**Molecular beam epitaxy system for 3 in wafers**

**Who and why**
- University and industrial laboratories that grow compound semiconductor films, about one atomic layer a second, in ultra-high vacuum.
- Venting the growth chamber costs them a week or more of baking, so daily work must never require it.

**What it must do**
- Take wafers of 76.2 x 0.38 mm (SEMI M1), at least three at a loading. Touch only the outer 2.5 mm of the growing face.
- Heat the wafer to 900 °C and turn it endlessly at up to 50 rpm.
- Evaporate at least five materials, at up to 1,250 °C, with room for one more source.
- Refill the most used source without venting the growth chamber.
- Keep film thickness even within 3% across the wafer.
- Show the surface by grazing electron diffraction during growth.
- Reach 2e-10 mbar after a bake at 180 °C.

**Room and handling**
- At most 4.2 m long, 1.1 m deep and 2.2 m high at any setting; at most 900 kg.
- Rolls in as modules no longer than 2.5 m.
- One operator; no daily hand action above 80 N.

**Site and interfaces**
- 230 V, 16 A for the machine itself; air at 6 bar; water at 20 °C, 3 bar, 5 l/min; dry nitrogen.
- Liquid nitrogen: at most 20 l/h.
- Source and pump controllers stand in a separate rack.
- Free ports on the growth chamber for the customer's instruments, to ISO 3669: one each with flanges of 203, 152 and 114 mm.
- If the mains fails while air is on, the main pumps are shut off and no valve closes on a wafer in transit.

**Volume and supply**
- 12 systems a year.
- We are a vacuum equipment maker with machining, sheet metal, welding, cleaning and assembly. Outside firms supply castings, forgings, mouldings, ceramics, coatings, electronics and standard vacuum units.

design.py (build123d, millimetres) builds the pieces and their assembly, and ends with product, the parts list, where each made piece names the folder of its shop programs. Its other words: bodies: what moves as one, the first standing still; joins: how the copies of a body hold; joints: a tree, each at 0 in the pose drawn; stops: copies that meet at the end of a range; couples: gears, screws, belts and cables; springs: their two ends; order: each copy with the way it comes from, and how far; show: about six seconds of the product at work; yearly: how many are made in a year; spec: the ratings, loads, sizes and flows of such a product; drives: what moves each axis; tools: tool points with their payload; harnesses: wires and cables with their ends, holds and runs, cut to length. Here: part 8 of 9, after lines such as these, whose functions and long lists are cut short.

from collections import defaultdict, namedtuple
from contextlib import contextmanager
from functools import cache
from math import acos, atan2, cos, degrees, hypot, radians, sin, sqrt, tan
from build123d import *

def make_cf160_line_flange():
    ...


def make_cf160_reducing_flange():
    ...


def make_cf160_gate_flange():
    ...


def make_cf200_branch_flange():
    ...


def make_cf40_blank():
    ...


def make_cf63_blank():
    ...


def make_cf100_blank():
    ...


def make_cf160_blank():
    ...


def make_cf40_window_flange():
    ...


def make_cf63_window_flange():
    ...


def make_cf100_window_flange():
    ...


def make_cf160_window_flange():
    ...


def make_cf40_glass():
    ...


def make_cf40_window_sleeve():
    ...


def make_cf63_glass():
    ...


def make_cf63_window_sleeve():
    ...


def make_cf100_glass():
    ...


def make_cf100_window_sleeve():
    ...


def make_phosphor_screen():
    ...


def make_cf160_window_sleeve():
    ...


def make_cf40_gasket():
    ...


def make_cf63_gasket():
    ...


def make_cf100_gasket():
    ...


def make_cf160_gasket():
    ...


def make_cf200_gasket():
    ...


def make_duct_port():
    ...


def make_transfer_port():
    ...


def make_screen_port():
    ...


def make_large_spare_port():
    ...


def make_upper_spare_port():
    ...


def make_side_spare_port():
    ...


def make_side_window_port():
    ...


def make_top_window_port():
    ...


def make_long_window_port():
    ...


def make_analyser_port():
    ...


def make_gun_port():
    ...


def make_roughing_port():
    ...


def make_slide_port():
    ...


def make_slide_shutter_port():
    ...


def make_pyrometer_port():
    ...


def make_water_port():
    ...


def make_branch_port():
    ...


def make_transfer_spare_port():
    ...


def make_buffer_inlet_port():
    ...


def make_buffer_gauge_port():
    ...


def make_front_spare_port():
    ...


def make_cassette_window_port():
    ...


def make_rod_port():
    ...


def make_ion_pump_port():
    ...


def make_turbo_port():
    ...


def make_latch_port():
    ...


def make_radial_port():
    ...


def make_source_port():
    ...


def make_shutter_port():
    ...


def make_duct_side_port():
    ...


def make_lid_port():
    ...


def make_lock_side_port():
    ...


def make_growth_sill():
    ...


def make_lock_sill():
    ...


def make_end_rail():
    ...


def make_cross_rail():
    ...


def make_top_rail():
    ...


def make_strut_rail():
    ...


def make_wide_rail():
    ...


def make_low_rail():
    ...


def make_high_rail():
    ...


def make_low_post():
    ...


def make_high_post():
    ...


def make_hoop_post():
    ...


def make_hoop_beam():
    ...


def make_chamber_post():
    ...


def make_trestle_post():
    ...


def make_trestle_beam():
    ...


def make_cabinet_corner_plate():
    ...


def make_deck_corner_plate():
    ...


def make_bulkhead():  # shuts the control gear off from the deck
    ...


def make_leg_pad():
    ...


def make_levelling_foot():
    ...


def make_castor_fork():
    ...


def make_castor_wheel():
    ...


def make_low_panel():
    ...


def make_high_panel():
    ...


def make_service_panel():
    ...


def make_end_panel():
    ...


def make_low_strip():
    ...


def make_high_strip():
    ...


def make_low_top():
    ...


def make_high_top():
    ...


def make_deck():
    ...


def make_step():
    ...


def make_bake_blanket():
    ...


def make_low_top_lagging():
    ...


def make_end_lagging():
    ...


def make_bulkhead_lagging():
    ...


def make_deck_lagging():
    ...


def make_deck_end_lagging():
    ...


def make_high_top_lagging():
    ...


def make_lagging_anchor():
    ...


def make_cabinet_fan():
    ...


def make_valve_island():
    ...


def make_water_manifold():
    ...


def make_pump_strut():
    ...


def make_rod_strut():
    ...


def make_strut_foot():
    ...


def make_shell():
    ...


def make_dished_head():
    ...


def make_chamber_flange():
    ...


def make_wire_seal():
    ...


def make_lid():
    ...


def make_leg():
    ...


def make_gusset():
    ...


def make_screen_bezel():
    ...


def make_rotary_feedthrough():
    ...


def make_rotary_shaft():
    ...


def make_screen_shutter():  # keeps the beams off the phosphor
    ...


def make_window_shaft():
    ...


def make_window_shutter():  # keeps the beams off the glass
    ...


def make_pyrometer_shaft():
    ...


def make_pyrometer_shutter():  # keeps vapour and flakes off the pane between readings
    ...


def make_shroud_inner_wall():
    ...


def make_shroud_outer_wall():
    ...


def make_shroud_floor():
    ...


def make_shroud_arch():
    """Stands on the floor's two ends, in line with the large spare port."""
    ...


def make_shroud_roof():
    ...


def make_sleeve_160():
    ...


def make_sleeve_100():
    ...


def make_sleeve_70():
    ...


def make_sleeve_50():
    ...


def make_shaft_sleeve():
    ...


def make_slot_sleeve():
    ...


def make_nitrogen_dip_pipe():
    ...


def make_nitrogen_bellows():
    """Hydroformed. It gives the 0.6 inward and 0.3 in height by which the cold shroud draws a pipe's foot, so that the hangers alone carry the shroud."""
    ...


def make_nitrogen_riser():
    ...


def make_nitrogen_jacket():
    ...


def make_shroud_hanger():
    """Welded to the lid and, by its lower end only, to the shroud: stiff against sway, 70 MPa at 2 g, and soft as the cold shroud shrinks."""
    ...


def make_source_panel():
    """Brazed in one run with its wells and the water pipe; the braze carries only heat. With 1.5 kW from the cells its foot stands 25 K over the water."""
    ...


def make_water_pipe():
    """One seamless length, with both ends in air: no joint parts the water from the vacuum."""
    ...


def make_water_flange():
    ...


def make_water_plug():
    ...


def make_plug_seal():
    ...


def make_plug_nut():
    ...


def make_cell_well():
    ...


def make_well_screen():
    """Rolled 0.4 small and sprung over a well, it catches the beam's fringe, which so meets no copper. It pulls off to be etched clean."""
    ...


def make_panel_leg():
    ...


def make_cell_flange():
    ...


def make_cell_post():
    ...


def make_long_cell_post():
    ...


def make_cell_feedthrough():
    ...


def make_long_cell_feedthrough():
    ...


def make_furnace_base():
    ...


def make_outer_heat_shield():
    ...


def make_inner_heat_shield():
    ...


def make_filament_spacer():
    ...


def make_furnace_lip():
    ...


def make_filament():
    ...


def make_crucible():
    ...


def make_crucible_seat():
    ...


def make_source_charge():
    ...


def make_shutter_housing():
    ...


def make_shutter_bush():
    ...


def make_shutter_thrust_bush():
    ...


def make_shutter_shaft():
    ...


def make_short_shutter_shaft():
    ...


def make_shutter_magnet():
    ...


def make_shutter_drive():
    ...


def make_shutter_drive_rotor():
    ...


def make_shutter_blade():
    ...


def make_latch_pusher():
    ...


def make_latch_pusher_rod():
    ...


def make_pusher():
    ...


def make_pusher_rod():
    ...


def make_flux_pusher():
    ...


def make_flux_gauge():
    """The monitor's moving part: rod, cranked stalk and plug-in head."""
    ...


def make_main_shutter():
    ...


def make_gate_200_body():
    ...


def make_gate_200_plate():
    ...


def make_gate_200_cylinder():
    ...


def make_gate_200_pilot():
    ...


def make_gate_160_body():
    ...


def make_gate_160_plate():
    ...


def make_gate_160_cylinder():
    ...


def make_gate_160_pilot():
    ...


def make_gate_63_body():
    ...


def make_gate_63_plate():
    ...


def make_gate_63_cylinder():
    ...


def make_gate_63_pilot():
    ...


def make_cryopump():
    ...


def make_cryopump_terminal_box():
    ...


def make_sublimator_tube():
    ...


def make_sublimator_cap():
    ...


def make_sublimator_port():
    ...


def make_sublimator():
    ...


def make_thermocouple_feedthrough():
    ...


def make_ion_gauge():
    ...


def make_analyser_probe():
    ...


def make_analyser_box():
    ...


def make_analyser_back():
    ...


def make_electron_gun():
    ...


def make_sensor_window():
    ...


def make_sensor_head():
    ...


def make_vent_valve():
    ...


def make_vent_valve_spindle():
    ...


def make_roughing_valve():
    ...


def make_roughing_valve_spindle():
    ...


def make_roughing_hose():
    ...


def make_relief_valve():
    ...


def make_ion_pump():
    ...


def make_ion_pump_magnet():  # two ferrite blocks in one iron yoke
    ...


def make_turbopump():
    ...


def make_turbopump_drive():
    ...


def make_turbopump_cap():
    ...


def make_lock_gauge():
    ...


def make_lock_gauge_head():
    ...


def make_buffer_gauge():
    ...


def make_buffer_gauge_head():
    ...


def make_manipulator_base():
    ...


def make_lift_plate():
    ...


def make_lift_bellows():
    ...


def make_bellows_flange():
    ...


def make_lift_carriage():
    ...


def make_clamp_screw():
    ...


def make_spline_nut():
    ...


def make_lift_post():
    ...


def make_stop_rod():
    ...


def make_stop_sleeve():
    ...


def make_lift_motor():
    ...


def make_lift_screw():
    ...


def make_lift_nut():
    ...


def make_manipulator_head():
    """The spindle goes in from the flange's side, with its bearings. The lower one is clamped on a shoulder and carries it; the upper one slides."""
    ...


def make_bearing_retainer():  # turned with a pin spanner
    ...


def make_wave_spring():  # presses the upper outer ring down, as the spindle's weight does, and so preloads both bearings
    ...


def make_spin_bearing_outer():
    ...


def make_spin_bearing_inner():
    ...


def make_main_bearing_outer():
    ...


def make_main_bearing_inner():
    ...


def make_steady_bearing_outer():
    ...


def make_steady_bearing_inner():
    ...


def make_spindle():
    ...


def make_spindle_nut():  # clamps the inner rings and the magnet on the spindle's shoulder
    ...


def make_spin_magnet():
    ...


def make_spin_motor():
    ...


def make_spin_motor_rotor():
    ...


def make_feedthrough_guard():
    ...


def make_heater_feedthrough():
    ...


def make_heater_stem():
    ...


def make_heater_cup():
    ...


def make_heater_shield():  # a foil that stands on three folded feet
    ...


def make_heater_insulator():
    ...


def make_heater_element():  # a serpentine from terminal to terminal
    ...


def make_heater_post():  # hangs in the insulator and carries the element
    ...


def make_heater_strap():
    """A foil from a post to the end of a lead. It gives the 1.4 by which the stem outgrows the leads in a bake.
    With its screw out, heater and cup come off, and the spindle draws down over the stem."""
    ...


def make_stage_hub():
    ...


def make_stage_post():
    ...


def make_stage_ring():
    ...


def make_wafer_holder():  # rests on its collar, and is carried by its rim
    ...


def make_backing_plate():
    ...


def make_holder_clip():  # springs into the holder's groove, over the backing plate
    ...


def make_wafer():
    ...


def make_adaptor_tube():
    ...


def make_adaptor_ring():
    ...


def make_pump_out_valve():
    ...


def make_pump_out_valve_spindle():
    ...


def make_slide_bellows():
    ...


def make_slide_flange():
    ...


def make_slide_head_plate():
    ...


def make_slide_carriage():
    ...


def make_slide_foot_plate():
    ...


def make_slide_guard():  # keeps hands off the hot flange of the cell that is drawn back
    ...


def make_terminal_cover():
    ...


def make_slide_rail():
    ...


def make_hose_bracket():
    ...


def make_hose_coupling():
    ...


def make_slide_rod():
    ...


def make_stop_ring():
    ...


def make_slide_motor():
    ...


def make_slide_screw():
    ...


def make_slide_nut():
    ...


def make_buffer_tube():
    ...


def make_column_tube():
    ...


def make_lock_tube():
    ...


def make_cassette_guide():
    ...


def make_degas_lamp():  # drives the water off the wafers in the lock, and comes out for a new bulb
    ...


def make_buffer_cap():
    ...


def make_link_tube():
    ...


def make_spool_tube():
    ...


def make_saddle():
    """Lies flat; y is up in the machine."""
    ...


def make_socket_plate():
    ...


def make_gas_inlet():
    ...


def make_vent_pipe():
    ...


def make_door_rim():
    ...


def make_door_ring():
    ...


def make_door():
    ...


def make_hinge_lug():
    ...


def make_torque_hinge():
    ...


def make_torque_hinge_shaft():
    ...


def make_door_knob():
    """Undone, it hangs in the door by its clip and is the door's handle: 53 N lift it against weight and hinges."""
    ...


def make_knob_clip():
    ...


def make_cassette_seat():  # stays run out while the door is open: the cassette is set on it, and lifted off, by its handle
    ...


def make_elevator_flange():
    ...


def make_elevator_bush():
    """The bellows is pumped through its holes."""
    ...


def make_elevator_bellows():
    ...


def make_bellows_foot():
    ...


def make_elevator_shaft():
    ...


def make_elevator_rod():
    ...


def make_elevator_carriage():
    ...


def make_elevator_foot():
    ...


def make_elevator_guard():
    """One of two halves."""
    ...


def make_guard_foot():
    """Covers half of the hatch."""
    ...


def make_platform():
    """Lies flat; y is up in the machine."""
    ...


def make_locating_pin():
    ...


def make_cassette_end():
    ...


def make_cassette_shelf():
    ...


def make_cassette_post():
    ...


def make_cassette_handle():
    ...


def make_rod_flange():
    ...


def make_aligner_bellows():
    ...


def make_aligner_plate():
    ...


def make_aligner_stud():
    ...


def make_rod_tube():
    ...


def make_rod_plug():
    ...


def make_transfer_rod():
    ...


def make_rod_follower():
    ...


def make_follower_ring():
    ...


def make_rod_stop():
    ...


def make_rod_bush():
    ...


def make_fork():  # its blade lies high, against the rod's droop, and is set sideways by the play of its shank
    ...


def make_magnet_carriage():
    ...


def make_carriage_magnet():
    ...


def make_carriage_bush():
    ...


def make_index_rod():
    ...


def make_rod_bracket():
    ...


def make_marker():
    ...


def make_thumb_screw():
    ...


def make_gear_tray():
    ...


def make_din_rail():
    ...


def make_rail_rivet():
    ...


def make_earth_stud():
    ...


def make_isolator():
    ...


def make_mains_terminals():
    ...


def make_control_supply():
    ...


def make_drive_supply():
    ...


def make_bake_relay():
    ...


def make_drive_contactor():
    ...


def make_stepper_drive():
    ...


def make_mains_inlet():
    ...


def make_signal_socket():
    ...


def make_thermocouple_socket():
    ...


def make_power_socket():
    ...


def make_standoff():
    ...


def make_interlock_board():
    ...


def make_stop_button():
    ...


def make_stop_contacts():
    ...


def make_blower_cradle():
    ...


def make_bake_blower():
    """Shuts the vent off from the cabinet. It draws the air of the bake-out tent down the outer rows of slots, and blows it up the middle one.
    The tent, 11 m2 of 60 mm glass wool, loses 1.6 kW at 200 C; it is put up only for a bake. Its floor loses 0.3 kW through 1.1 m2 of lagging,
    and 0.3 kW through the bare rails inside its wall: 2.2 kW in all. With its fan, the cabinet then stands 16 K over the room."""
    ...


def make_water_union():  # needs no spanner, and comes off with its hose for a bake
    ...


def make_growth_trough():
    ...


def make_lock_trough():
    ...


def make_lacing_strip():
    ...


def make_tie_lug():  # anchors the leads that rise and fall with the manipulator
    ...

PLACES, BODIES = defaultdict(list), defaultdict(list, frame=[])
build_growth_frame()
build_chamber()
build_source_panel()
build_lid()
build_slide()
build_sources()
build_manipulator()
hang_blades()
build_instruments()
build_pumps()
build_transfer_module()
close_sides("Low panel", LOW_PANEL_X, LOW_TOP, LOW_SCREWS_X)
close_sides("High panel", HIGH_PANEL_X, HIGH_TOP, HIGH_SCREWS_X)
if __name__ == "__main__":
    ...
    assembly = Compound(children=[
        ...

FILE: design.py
        *[place * make_cf160_line_flange() for place in PLACES["CF160 line flange"]],  # CF160 line flange
        *[place * make_cf160_reducing_flange() for place in PLACES["CF160 reducing flange"]],  # CF160 reducing flange
        *[place * make_cf160_gate_flange() for place in PLACES["CF160 gate flange"]],  # CF160 gate flange
        *[place * make_cf200_branch_flange() for place in PLACES["CF200 branch flange"]],  # CF200 branch flange
        *[place * make_cf40_blank() for place in PLACES["CF40 blank"]],  # CF40 blank
        *[place * make_cf63_blank() for place in PLACES["CF63 blank"]],  # CF63 blank
        *[place * make_cf100_blank() for place in PLACES["CF100 blank"]],  # CF100 blank
        *[place * make_cf160_blank() for place in PLACES["CF160 blank"]],  # CF160 blank
        *[place * make_cf40_window_flange() for place in PLACES["CF40 window flange"]],  # CF40 window flange
        *[place * make_cf63_window_flange() for place in PLACES["CF63 window flange"]],  # CF63 window flange
        *[place * make_cf100_window_flange() for place in PLACES["CF100 window flange"]],  # CF100 window flange
        *[place * make_cf160_window_flange() for place in PLACES["CF160 window flange"]],  # CF160 window flange
        *[place * make_cf40_glass() for place in PLACES["CF40 glass"]],  # CF40 glass
        *[place * make_cf40_window_sleeve() for place in PLACES["CF40 window sleeve"]],  # CF40 window sleeve
        *[place * make_cf63_glass() for place in PLACES["CF63 glass"]],  # CF63 glass
        *[place * make_cf63_window_sleeve() for place in PLACES["CF63 window sleeve"]],  # CF63 window sleeve
        *[place * make_cf100_glass() for place in PLACES["CF100 glass"]],  # CF100 glass
        *[place * make_cf100_window_sleeve() for place in PLACES["CF100 window sleeve"]],  # CF100 window sleeve
        *[place * make_phosphor_screen() for place in PLACES["Phosphor screen"]],  # Phosphor screen
        *[place * make_cf160_window_sleeve() for place in PLACES["CF160 window sleeve"]],  # CF160 window sleeve
        *[place * make_cf40_gasket() for place in PLACES["CF40 gasket"]],  # CF40 gasket
        *[place * make_cf63_gasket() for place in PLACES["CF63 gasket"]],  # CF63 gasket
        *[place * make_cf100_gasket() for place in PLACES["CF100 gasket"]],  # CF100 gasket
        *[place * make_cf160_gasket() for place in PLACES["CF160 gasket"]],  # CF160 gasket
        *[place * make_cf200_gasket() for place in PLACES["CF200 gasket"]],  # CF200 gasket
        *[place * make_duct_port() for place in PLACES["Duct port"]],  # Duct port
        *[place * make_transfer_port() for place in PLACES["Transfer port"]],  # Transfer port
        *[place * make_screen_port() for place in PLACES["Screen port"]],  # Screen port
        *[place * make_large_spare_port() for place in PLACES["Large spare port"]],  # Large spare port
        *[place * make_upper_spare_port() for place in PLACES["Upper spare port"]],  # Upper spare port
        *[place * make_side_spare_port() for place in PLACES["Side spare port"]],  # Side spare port
        *[place * make_side_window_port() for place in PLACES["Side window port"]],  # Side window port
        *[place * make_top_window_port() for place in PLACES["Top window port"]],  # Top window port
        *[place * make_long_window_port() for place in PLACES["Long window port"]],  # Long window port
        *[place * make_analyser_port() for place in PLACES["Analyser port"]],  # Analyser port
        *[place * make_gun_port() for place in PLACES["Gun port"]],  # Gun port
        *[place * make_roughing_port() for place in PLACES["Roughing port"]],  # Roughing port
        *[place * make_slide_port() for place in PLACES["Slide port"]],  # Slide port
        *[place * make_slide_shutter_port() for place in PLACES["Slide shutter port"]],  # Slide shutter port
        *[place * make_pyrometer_port() for place in PLACES["Pyrometer port"]],  # Pyrometer port
        *[place * make_water_port() for place in PLACES["Water port"]],  # Water port
        *[place * make_branch_port() for place in PLACES["Branch port"]],  # Branch port
        *[place * make_transfer_spare_port() for place in PLACES["Transfer spare port"]],  # Transfer spare port
        *[place * make_buffer_inlet_port() for place in PLACES["Buffer inlet port"]],  # Buffer inlet port
        *[place * make_buffer_gauge_port() for place in PLACES["Buffer gauge port"]],  # Buffer gauge port
        *[place * make_front_spare_port() for place in PLACES["Front spare port"]],  # Front spare port
        *[place * make_cassette_window_port() for place in PLACES["Cassette window port"]],  # Cassette window port
        *[place * make_rod_port() for place in PLACES["Rod port"]],  # Rod port
        *[place * make_ion_pump_port() for place in PLACES["Ion pump port"]],  # Ion pump port
        *[place * make_turbo_port() for place in PLACES["Turbo port"]],  # Turbo port
        *[place * make_latch_port() for place in PLACES["Latch port"]],  # Latch port
        *[place * make_radial_port() for place in PLACES["Radial port"]],  # Radial port
        *[place * make_source_port() for place in PLACES["Source port"]],  # Source port
        *[place * make_shutter_port() for place in PLACES["Shutter port"]],  # Shutter port
        *[place * make_duct_side_port() for place in PLACES["Duct side port"]],  # Duct side port
        *[place * make_lid_port() for place in PLACES["Lid port"]],  # Lid port
        *[place * make_lock_side_port() for place in PLACES["Lock side port"]],  # Lock side port
        *[place * make_growth_sill() for place in PLACES["Growth sill"]],  # Growth sill
        *[place * make_lock_sill() for place in PLACES["Lock sill"]],  # Lock sill
        *[place * make_end_rail() for place in PLACES["End rail"]],  # End rail
        *[place * make_cross_rail() for place in PLACES["Cross rail"]],  # Cross rail
        *[place * make_top_rail() for place in PLACES["Top rail"]],  # Top rail
        *[place * make_strut_rail() for place in PLACES["Strut rail"]],  # Strut rail
        *[place * make_wide_rail() for place in PLACES["Wide rail"]],  # Wide rail
        *[place * make_low_rail() for place in PLACES["Low rail"]],  # Low rail
        *[place * make_high_rail() for place in PLACES["High rail"]],  # High rail
        *[place * make_low_post() for place in PLACES["Low post"]],  # Low post
        *[place * make_high_post() for place in PLACES["High post"]],  # High post
        *[place * make_hoop_post() for place in PLACES["Hoop post"]],  # Hoop post
        *[place * make_hoop_beam() for place in PLACES["Hoop beam"]],  # Hoop beam
        *[place * make_chamber_post() for place in PLACES["Chamber post"]],  # Chamber post
        *[place * make_trestle_post() for place in PLACES["Trestle post"]],  # Trestle post
        *[place * make_trestle_beam() for place in PLACES["Trestle beam"]],  # Trestle beam
        *[place * make_cabinet_corner_plate() for place in PLACES["Cabinet corner plate"]],  # Cabinet corner plate
        *[place * make_deck_corner_plate() for place in PLACES["Deck corner plate"]],  # Deck corner plate
        *[place * make_bulkhead() for place in PLACES["Bulkhead"]],  # Bulkhead
        *[place * make_leg_pad() for place in PLACES["Leg pad"]],  # Leg pad
        *[place * make_levelling_foot() for place in PLACES["Levelling foot"]],  # Levelling foot
        *[place * make_castor_fork() for place in PLACES["Castor fork"]],  # Castor fork
        *[place * make_castor_wheel() for place in PLACES["Castor wheel"]],  # Castor wheel
        *[place * make_low_panel() for place in PLACES["Low panel"]],  # Low panel
        *[place * make_high_panel() for place in PLACES["High panel"]],  # High panel
        *[place * make_service_panel() for place in PLACES["Service panel"]],  # Service panel
        *[place * make_end_panel() for place in PLACES["End panel"]],  # End panel
        *[place * make_low_strip() for place in PLACES["Low strip"]],  # Low strip
        *[place * make_high_strip() for place in PLACES["High strip"]],  # High strip
        *[place * make_low_top() for place in PLACES["Low top"]],  # Low top
        *[place * make_high_top() for place in PLACES["High top"]],  # High top
        *[place * make_deck() for place in PLACES["Deck"]],  # Deck
        *[place * make_step() for place in PLACES["Step"]],  # Step
        *[place * make_bake_blanket() for place in PLACES["Bake blanket"]],  # Bake blanket
        *[place * make_low_top_lagging() for place in PLACES["Low top lagging"]],  # Low top lagging
        *[place * make_end_lagging() for place in PLACES["End lagging"]],  # End lagging
        *[place * make_bulkhead_lagging() for place in PLACES["Bulkhead lagging"]],  # Bulkhead lagging
        *[place * make_deck_lagging() for place in PLACES["Deck lagging"]],  # Deck lagging
        *[place * make_deck_end_lagging() for place in PLACES["Deck end lagging"]],  # Deck end lagging
        *[place * make_high_top_lagging() for place in PLACES["High top lagging"]],  # High top lagging
        *[place * make_lagging_anchor() for place in PLACES["Lagging anchor"]],  # Lagging anchor
        *[place * make_cabinet_fan() for place in PLACES["Cabinet fan"]],  # Cabinet fan
        *[place * make_valve_island() for place in PLACES["Valve island"]],  # Valve island
        *[place * make_water_manifold() for place in PLACES["Water manifold"]],  # Water manifold
        *[place * make_pump_strut() for place in PLACES["Pump strut"]],  # Pump strut
        *[place * make_rod_strut() for place in PLACES["Rod strut"]],  # Rod strut
        *[place * make_strut_foot() for place in PLACES["Strut foot"]],  # Strut foot
        *[place * make_shell() for place in PLACES["Shell"]],  # Shell
        *[place * make_dished_head() for place in PLACES["Dished head"]],  # Dished head
        *[place * make_chamber_flange() for place in PLACES["Chamber flange"]],  # Chamber flange
        *[place * make_wire_seal() for place in PLACES["Wire seal"]],  # Wire seal
        *[place * make_lid() for place in PLACES["Lid"]],  # Lid
        *[place * make_leg() for place in PLACES["Leg"]],  # Leg
        *[place * make_gusset() for place in PLACES["Gusset"]],  # Gusset
        *[place * make_screen_bezel() for place in PLACES["Screen bezel"]],  # Screen bezel
        *[place * make_rotary_feedthrough() for place in PLACES["Rotary feedthrough"]],  # Rotary feedthrough
        *[place * make_rotary_shaft() for place in PLACES["Rotary shaft"]],  # Rotary shaft
        *[place * make_screen_shutter() for place in PLACES["Screen shutter"]],  # Screen shutter
        *[place * make_window_shaft() for place in PLACES["Window shaft"]],  # Window shaft
        *[place * make_window_shutter() for place in PLACES["Window shutter"]],  # Window shutter
        *[place * make_pyrometer_shaft() for place in PLACES["Pyrometer shaft"]],  # Pyrometer shaft
        *[place * make_pyrometer_shutter() for place in PLACES["Pyrometer shutter"]],  # Pyrometer shutter
        *[place * make_shroud_inner_wall() for place in PLACES["Shroud inner wall"]],  # Shroud inner wall
        *[place * make_shroud_outer_wall() for place in PLACES["Shroud outer wall"]],  # Shroud outer wall
        *[place * make_shroud_floor() for place in PLACES["Shroud floor"]],  # Shroud floor

        *[place * make_shroud_arch() for place in PLACES["Shroud arch"]],  # Shroud arch
        *[place * make_shroud_roof() for place in PLACES["Shroud roof"]],  # Shroud roof
        *[place * make_sleeve_160() for place in PLACES["Sleeve 160"]],  # Sleeve 160
        *[place * make_sleeve_100() for place in PLACES["Sleeve 100"]],  # Sleeve 100
        *[place * make_sleeve_70() for place in PLACES["Sleeve 70"]],  # Sleeve 70
        *[place * make_sleeve_50() for place in PLACES["Sleeve 50"]],  # Sleeve 50
        *[place * make_shaft_sleeve() for place in PLACES["Shaft sleeve"]],  # Shaft sleeve
        *[place * make_slot_sleeve() for place in PLACES["Slot sleeve"]],  # Slot sleeve
        *[place * make_nitrogen_dip_pipe() for place in PLACES["Nitrogen dip pipe"]],  # Nitrogen dip pipe
        *[place * make_nitrogen_bellows() for place in PLACES["Nitrogen bellows"]],  # Nitrogen bellows
        *[place * make_nitrogen_riser() for place in PLACES["Nitrogen riser"]],  # Nitrogen riser
        *[place * make_nitrogen_jacket() for place in PLACES["Nitrogen jacket"]],  # Nitrogen jacket
        *[place * make_shroud_hanger() for place in PLACES["Shroud hanger"]],  # Shroud hanger
        *[place * make_source_panel() for place in PLACES["Source panel"]],  # Source panel
        *[place * make_water_pipe() for place in PLACES["Water pipe"]],  # Water pipe
        *[place * make_water_flange() for place in PLACES["Water flange"]],  # Water flange
        *[place * make_water_plug() for place in PLACES["Water plug"]],  # Water plug
        *[place * make_plug_seal() for place in PLACES["Plug seal"]],  # Plug seal
        *[place * make_plug_nut() for place in PLACES["Plug nut"]],  # Plug nut
        *[place * make_cell_well() for place in PLACES["Cell well"]],  # Cell well
        *[place * make_well_screen() for place in PLACES["Well screen"]],  # Well screen
        *[place * make_panel_leg() for place in PLACES["Panel leg"]],  # Panel leg
        *[place * make_cell_flange() for place in PLACES["Cell flange"]],  # Cell flange
        *[place * make_cell_post() for place in PLACES["Cell post"]],  # Cell post
        *[place * make_long_cell_post() for place in PLACES["Long cell post"]],  # Long cell post
        *[place * make_cell_feedthrough() for place in PLACES["Cell feedthrough"]],  # Cell feedthrough
        *[place * make_long_cell_feedthrough() for place in PLACES["Long cell feedthrough"]],  # Long cell feedthrough
        *[place * make_furnace_base() for place in PLACES["Furnace base"]],  # Furnace base
        *[place * make_outer_heat_shield() for place in PLACES["Outer heat shield"]],  # Outer heat shield
        *[place * make_inner_heat_shield() for place in PLACES["Inner heat shield"]],  # Inner heat shield
        *[place * make_filament_spacer() for place in PLACES["Filament spacer"]],  # Filament spacer
        *[place * make_furnace_lip() for place in PLACES["Furnace lip"]],  # Furnace lip
        *[place * make_filament() for place in PLACES["Filament"]],  # Filament
        *[place * make_crucible() for place in PLACES["Crucible"]],  # Crucible
        *[place * make_crucible_seat() for place in PLACES["Crucible seat"]],  # Crucible seat
        *[place * make_source_charge() for place in PLACES["Source charge"]],  # Source charge
        *[place * make_shutter_housing() for place in PLACES["Shutter housing"]],  # Shutter housing
        *[place * make_shutter_bush() for place in PLACES["Shutter bush"]],  # Shutter bush
        *[place * make_shutter_thrust_bush() for place in PLACES["Shutter thrust bush"]],  # Shutter thrust bush
        *[place * make_shutter_shaft() for place in PLACES["Shutter shaft"]],  # Shutter shaft
        *[place * make_short_shutter_shaft() for place in PLACES["Short shutter shaft"]],  # Short shutter shaft
        *[place * make_shutter_magnet() for place in PLACES["Shutter magnet"]],  # Shutter magnet
        *[place * make_shutter_drive() for place in PLACES["Shutter drive"]],  # Shutter drive
        *[place * make_shutter_drive_rotor() for place in PLACES["Shutter drive rotor"]],  # Shutter drive rotor
        *[place * make_shutter_blade() for place in PLACES["Shutter blade"]],  # Shutter blade
        *[place * make_latch_pusher() for place in PLACES["Latch pusher"]],  # Latch pusher
        *[place * make_latch_pusher_rod() for place in PLACES["Latch pusher rod"]],  # Latch pusher rod
        *[place * make_pusher() for place in PLACES["Pusher"]],  # Pusher
        *[place * make_pusher_rod() for place in PLACES["Pusher rod"]],  # Pusher rod
        *[place * make_flux_pusher() for place in PLACES["Flux pusher"]],  # Flux pusher
        *[place * make_main_shutter() for place in PLACES["Main shutter"]],  # Main shutter
        *[place * make_flux_gauge() for place in PLACES["Flux gauge"]],  # Flux gauge
        *[place * make_gate_200_body() for place in PLACES["Gate 200 body"]],  # Gate 200 body
        *[place * make_gate_200_plate() for place in PLACES["Gate 200 plate"]],  # Gate 200 plate
        *[place * make_gate_200_cylinder() for place in PLACES["Gate 200 cylinder"]],  # Gate 200 cylinder
        *[place * make_gate_200_pilot() for place in PLACES["Gate 200 pilot"]],  # Gate 200 pilot
        *[place * make_gate_160_body() for place in PLACES["Gate 160 body"]],  # Gate 160 body
        *[place * make_gate_160_plate() for place in PLACES["Gate 160 plate"]],  # Gate 160 plate
        *[place * make_gate_160_cylinder() for place in PLACES["Gate 160 cylinder"]],  # Gate 160 cylinder
        *[place * make_gate_160_pilot() for place in PLACES["Gate 160 pilot"]],  # Gate 160 pilot
        *[place * make_gate_63_body() for place in PLACES["Gate 63 body"]],  # Gate 63 body
        *[place * make_gate_63_plate() for place in PLACES["Gate 63 plate"]],  # Gate 63 plate
        *[place * make_gate_63_cylinder() for place in PLACES["Gate 63 cylinder"]],  # Gate 63 cylinder
        *[place * make_gate_63_pilot() for place in PLACES["Gate 63 pilot"]],  # Gate 63 pilot
        *[place * make_cryopump() for place in PLACES["Cryopump"]],  # Cryopump
        *[place * make_cryopump_terminal_box() for place in PLACES["Cryopump terminal box"]],  # Cryopump terminal box
        *[place * make_sublimator_tube() for place in PLACES["Sublimator tube"]],  # Sublimator tube
        *[place * make_sublimator_cap() for place in PLACES["Sublimator cap"]],  # Sublimator cap
        *[place * make_sublimator_port() for place in PLACES["Sublimator port"]],  # Sublimator port
        *[place * make_sublimator() for place in PLACES["Sublimator"]],  # Sublimator
        *[place * make_thermocouple_feedthrough() for place in PLACES["Thermocouple feedthrough"]],  # Thermocouple feedthrough
        *[place * make_ion_gauge() for place in PLACES["Ion gauge"]],  # Ion gauge
        *[place * make_analyser_probe() for place in PLACES["Analyser probe"]],  # Analyser probe
        *[place * make_analyser_box() for place in PLACES["Analyser box"]],  # Analyser box
        *[place * make_analyser_back() for place in PLACES["Analyser back"]],  # Analyser back
        *[place * make_electron_gun() for place in PLACES["Electron gun"]],  # Electron gun
        *[place * make_sensor_window() for place in PLACES["Sensor window"]],  # Sensor window
        *[place * make_sensor_head() for place in PLACES["Sensor head"]],  # Sensor head
        *[place * make_vent_valve() for place in PLACES["Vent valve"]],  # Vent valve
        *[place * make_vent_valve_spindle() for place in PLACES["Vent valve spindle"]],  # Vent valve spindle
        *[place * make_roughing_valve() for place in PLACES["Roughing valve"]],  # Roughing valve
        *[place * make_roughing_valve_spindle() for place in PLACES["Roughing valve spindle"]],  # Roughing valve spindle
        *[place * make_roughing_hose() for place in PLACES["Roughing hose"]],  # Roughing hose
        *[place * make_relief_valve() for place in PLACES["Relief valve"]],  # Relief valve
        *[place * make_ion_pump() for place in PLACES["Ion pump"]],  # Ion pump
        *[place * make_ion_pump_magnet() for place in PLACES["Ion pump magnet"]],  # Ion pump magnet
        *[place * make_turbopump() for place in PLACES["Turbopump"]],  # Turbopump
        *[place * make_turbopump_drive() for place in PLACES["Turbopump drive"]],  # Turbopump drive
        *[place * make_turbopump_cap() for place in PLACES["Turbopump cap"]],  # Turbopump cap
        *[place * make_lock_gauge() for place in PLACES["Lock gauge"]],  # Lock gauge
        *[place * make_lock_gauge_head() for place in PLACES["Lock gauge head"]],  # Lock gauge head
        *[place * make_buffer_gauge() for place in PLACES["Buffer gauge"]],  # Buffer gauge
        *[place * make_buffer_gauge_head() for place in PLACES["Buffer gauge head"]],  # Buffer gauge head
        *[place * make_manipulator_base() for place in PLACES["Manipulator base"]],  # Manipulator base
        *[place * make_lift_plate() for place in PLACES["Lift plate"]],  # Lift plate
        *[place * make_lift_bellows() for place in PLACES["Lift bellows"]],  # Lift bellows
        *[place * make_bellows_flange() for place in PLACES["Bellows flange"]],  # Bellows flange
        *[place * make_lift_carriage() for place in PLACES["Lift carriage"]],  # Lift carriage
        *[place * make_clamp_screw() for place in PLACES["Clamp screw"]],  # Clamp screw
        *[place * make_spline_nut() for place in PLACES["Spline nut"]],  # Spline nut
        *[place * make_lift_post() for place in PLACES["Lift post"]],  # Lift post
        *[place * make_stop_rod() for place in PLACES["Stop rod"]],  # Stop rod
        *[place * make_stop_sleeve() for place in PLACES["Stop sleeve"]],  # Stop sleeve
        *[place * make_lift_motor() for place in PLACES["Lift motor"]],  # Lift motor
        *[place * make_lift_screw() for place in PLACES["Lift screw"]],  # Lift screw
        *[place * make_lift_nut() for place in PLACES["Lift nut"]],  # Lift nut
        *[place * make_manipulator_head() for place in PLACES["Manipulator head"]],  # Manipulator head
        *[place * make_bearing_retainer() for place in PLACES["Bearing retainer"]],  # Bearing retainer
        *[place * make_wave_spring() for place in PLACES["Wave spring"]],  # Wave spring
        *[place * make_spin_bearing_outer() for place in PLACES["Spin bearing outer"]],  # Spin bearing outer
        *[place * make_spin_bearing_inner() for place in PLACES["Spin bearing inner"]],  # Spin bearing inner
        *[place * make_main_bearing_outer() for place in PLACES["Main bearing outer"]],  # Main bearing outer
        *[place * make_main_bearing_inner() for place in PLACES["Main bearing inner"]],  # Main bearing inner
        *[place * make_steady_bearing_outer() for place in PLACES["Steady bearing outer"]],  # Steady bearing outer
        *[place * make_steady_bearing_inner() for place in PLACES["Steady bearing inner"]],  # Steady bearing inner
        *[place * make_spindle() for place in PLACES["Spindle"]],  # Spindle
        *[place * make_spindle_nut() for place in PLACES["Spindle nut"]],  # Spindle nut
        *[place * make_spin_magnet() for place in PLACES["Spin magnet"]],  # Spin magnet
        *[place * make_spin_motor() for place in PLACES["Spin motor"]],  # Spin motor
        *[place * make_spin_motor_rotor() for place in PLACES["Spin motor rotor"]],  # Spin motor rotor
        *[place * make_feedthrough_guard() for place in PLACES["Feedthrough guard"]],  # Feedthrough guard
        *[place * make_heater_feedthrough() for place in PLACES["Heater feedthrough"]],  # Heater feedthrough
        *[place * make_heater_stem() for place in PLACES["Heater stem"]],  # Heater stem
        *[place * make_heater_cup() for place in PLACES["Heater cup"]],  # Heater cup
        *[place * make_heater_shield() for place in PLACES["Heater shield"]],  # Heater shield
        *[place * make_heater_insulator() for place in PLACES["Heater insulator"]],  # Heater insulator
        *[place * make_heater_element() for place in PLACES["Heater element"]],  # Heater element
        *[place * make_heater_post() for place in PLACES["Heater post"]],  # Heater post
        *[place * make_heater_strap() for place in PLACES["Heater strap"]],  # Heater strap
        *[place * make_stage_hub() for place in PLACES["Stage hub"]],  # Stage hub
        *[place * make_stage_post() for place in PLACES["Stage post"]],  # Stage post
        *[place * make_stage_ring() for place in PLACES["Stage ring"]],  # Stage ring
        *[place * make_wafer_holder() for place in PLACES["Wafer holder"]],  # Wafer holder
        *[place * make_backing_plate() for place in PLACES["Backing plate"]],  # Backing plate
        *[place * make_holder_clip() for place in PLACES["Holder clip"]],  # Holder clip
        *[place * make_wafer() for place in PLACES["Wafer"]],  # Wafer
        *[place * make_adaptor_tube() for place in PLACES["Adaptor tube"]],  # Adaptor tube
        *[place * make_adaptor_ring() for place in PLACES["Adaptor ring"]],  # Adaptor ring
        *[place * make_pump_out_valve() for place in PLACES["Pump-out valve"]],  # Pump-out valve
        *[place * make_pump_out_valve_spindle() for place in PLACES["Pump-out valve spindle"]],  # Pump-out valve spindle
        *[place * make_slide_bellows() for place in PLACES["Slide bellows"]],  # Slide bellows
        *[place * make_slide_flange() for place in PLACES["Slide flange"]],  # Slide flange
        *[place * make_slide_head_plate() for place in PLACES["Slide head plate"]],  # Slide head plate
        *[place * make_slide_carriage() for place in PLACES["Slide carriage"]],  # Slide carriage
        *[place * make_slide_foot_plate() for place in PLACES["Slide foot plate"]],  # Slide foot plate
        *[place * make_slide_guard() for place in PLACES["Slide guard"]],  # Slide guard
        *[place * make_terminal_cover() for place in PLACES["Terminal cover"]],  # Terminal cover
        *[place * make_slide_rail() for place in PLACES["Slide rail"]],  # Slide rail
        *[place * make_hose_bracket() for place in PLACES["Hose bracket"]],  # Hose bracket
        *[place * make_hose_coupling() for place in PLACES["Hose coupling"]],  # Hose coupling
        *[place * make_slide_rod() for place in PLACES["Slide rod"]],  # Slide rod
        *[place * make_stop_ring() for place in PLACES["Stop ring"]],  # Stop ring
        *[place * make_slide_motor() for place in PLACES["Slide motor"]],  # Slide motor
        *[place * make_slide_screw() for place in PLACES["Slide screw"]],  # Slide screw
        *[place * make_slide_nut() for place in PLACES["Slide nut"]],  # Slide nut
        *[place * make_buffer_tube() for place in PLACES["Buffer tube"]],  # Buffer tube
        *[place * make_column_tube() for place in PLACES["Column tube"]],  # Column tube
        *[place * make_lock_tube() for place in PLACES["Lock tube"]],  # Lock tube
        *[place * make_cassette_guide() for place in PLACES["Cassette guide"]],  # Cassette guide
        *[place * make_degas_lamp() for place in PLACES["Degas lamp"]],  # Degas lamp
        *[place * make_buffer_cap() for place in PLACES["Buffer cap"]],  # Buffer cap
        *[place * make_link_tube() for place in PLACES["Link tube"]],  # Link tube
        *[place * make_spool_tube() for place in PLACES["Spool tube"]],  # Spool tube
        *[place * make_saddle() for place in PLACES["Saddle"]],  # Saddle
        *[place * make_socket_plate() for place in PLACES["Socket plate"]],  # Socket plate
        *[place * make_gas_inlet() for place in PLACES["Gas inlet"]],  # Gas inlet
        *[place * make_vent_pipe() for place in PLACES["Vent pipe"]],  # Vent pipe
        *[place * make_door_rim() for place in PLACES["Door rim"]],  # Door rim
        *[place * make_door_ring() for place in PLACES["Door ring"]],  # Door ring
        *[place * make_door() for place in PLACES["Door"]],  # Door
        *[place * make_hinge_lug() for place in PLACES["Hinge lug"]],  # Hinge lug
        *[place * make_torque_hinge() for place in PLACES["Torque hinge"]],  # Torque hinge
        *[place * make_torque_hinge_shaft() for place in PLACES["Torque hinge shaft"]],  # Torque hinge shaft
        *[place * make_door_knob() for place in PLACES["Door knob"]],  # Door knob
        *[place * make_knob_clip() for place in PLACES["Knob clip"]],  # Knob clip
        *[place * make_cassette_seat() for place in PLACES["Cassette seat"]],  # Cassette seat
        *[place * make_elevator_flange() for place in PLACES["Elevator flange"]],  # Elevator flange
        *[place * make_elevator_bush() for place in PLACES["Elevator bush"]],  # Elevator bush
        *[place * make_elevator_bellows() for place in PLACES["Elevator bellows"]],  # Elevator bellows
        *[place * make_bellows_foot() for place in PLACES["Bellows foot"]],  # Bellows foot
        *[place * make_elevator_shaft() for place in PLACES["Elevator shaft"]],  # Elevator shaft
        *[place * make_elevator_rod() for place in PLACES["Elevator rod"]],  # Elevator rod
        *[place * make_elevator_carriage() for place in PLACES["Elevator carriage"]],  # Elevator carriage
        *[place * make_elevator_foot() for place in PLACES["Elevator foot"]],  # Elevator foot
        *[place * make_elevator_guard() for place in PLACES["Elevator guard"]],  # Elevator guard
        *[place * make_guard_foot() for place in PLACES["Guard foot"]],  # Guard foot
        *[place * make_platform() for place in PLACES["Platform"]],  # Platform
        *[place * make_locating_pin() for place in PLACES["Locating pin"]],  # Locating pin
        *[place * make_cassette_end() for place in PLACES["Cassette end"]],  # Cassette end
        *[place * make_cassette_shelf() for place in PLACES["Cassette shelf"]],  # Cassette shelf
        *[place * make_cassette_post() for place in PLACES["Cassette post"]],  # Cassette post
        *[place * make_cassette_handle() for place in PLACES["Cassette handle"]],  # Cassette handle
        *[place * make_rod_flange() for place in PLACES["Rod flange"]],  # Rod flange
        *[place * make_aligner_bellows() for place in PLACES["Aligner bellows"]],  # Aligner bellows
        *[place * make_aligner_plate() for place in PLACES["Aligner plate"]],  # Aligner plate
        *[place * make_aligner_stud() for place in PLACES["Aligner stud"]],  # Aligner stud
        *[place * make_rod_tube() for place in PLACES["Rod tube"]],  # Rod tube
        *[place * make_rod_plug() for place in PLACES["Rod plug"]],  # Rod plug
        *[place * make_transfer_rod() for place in PLACES["Transfer rod"]],  # Transfer rod
        *[place * make_rod_follower() for place in PLACES["Rod follower"]],  # Rod follower
        *[place * make_follower_ring() for place in PLACES["Follower ring"]],  # Follower ring
        *[place * make_rod_stop() for place in PLACES["Rod stop"]],  # Rod stop
        *[place * make_rod_bush() for place in PLACES["Rod bush"]],  # Rod bush
        *[place * make_fork() for place in PLACES["Fork"]],  # Fork
        *[place * make_magnet_carriage() for place in PLACES["Magnet carriage"]],  # Magnet carriage
        *[place * make_carriage_magnet() for place in PLACES["Carriage magnet"]],  # Carriage magnet
        *[place * make_carriage_bush() for place in PLACES["Carriage bush"]],  # Carriage bush
        *[place * make_index_rod() for place in PLACES["Index rod"]],  # Index rod
        *[place * make_rod_bracket() for place in PLACES["Rod bracket"]],  # Rod bracket
        *[place * make_marker() for place in PLACES["Marker"]],  # Marker
        *[place * make_thumb_screw() for place in PLACES["Thumb screw"]],  # Thumb screw
        *[place * make_gear_tray() for place in PLACES["Gear tray"]],  # Gear tray
        *[place * make_din_rail() for place in PLACES["DIN rail"]],  # DIN rail
        *[place * make_rail_rivet() for place in PLACES["Rail rivet"]],  # Rail rivet
        *[place * make_earth_stud() for place in PLACES["Earth stud"]],  # Earth stud
        *[place * make_isolator() for place in PLACES["Isolator"]],  # Isolator
        *[place * make_mains_terminals() for place in PLACES["Mains terminals"]],  # Mains terminals
        *[place * make_control_supply() for place in PLACES["Control supply"]],  # Control supply
        *[place * make_drive_supply() for place in PLACES["Drive supply"]],  # Drive supply
        *[place * make_bake_relay() for place in PLACES["Bake relay"]],  # Bake relay
        *[place * make_drive_contactor() for place in PLACES["Drive contactor"]],  # Drive contactor
        *[place * make_stepper_drive() for place in PLACES["Stepper drive"]],  # Stepper drive
        *[place * make_mains_inlet() for place in PLACES["Mains inlet"]],  # Mains inlet
        *[place * make_signal_socket() for place in PLACES["Signal socket"]],  # Signal socket
        *[place * make_thermocouple_socket() for place in PLACES["Thermocouple socket"]],  # Thermocouple socket
        *[place * make_power_socket() for place in PLACES["Power socket"]],  # Power socket
        *[place * make_standoff() for place in PLACES["Standoff"]],  # Standoff
        *[place * make_interlock_board() for place in PLACES["Interlock board"]],  # Interlock board
        *[place * make_stop_button() for place in PLACES["Stop button"]],  # Stop button
        *[place * make_stop_contacts() for place in PLACES["Stop contacts"]],  # Stop contacts
        *[place * make_blower_cradle() for place in PLACES["Blower cradle"]],  # Blower cradle
        *[place * make_bake_blower() for place in PLACES["Bake blower"]],  # Bake blower
        *[place * make_water_union() for place in PLACES["Water union"]],  # Water union
        *[place * make_growth_trough() for place in PLACES["Growth trough"]],  # Growth trough
        *[place * make_lock_trough() for place in PLACES["Lock trough"]],  # Lock trough
        *[place * make_lacing_strip() for place in PLACES["Lacing strip"]],  # Lacing strip
        *[place * make_tie_lug() for place in PLACES["Tie lug"]],  # Tie lug
    ])
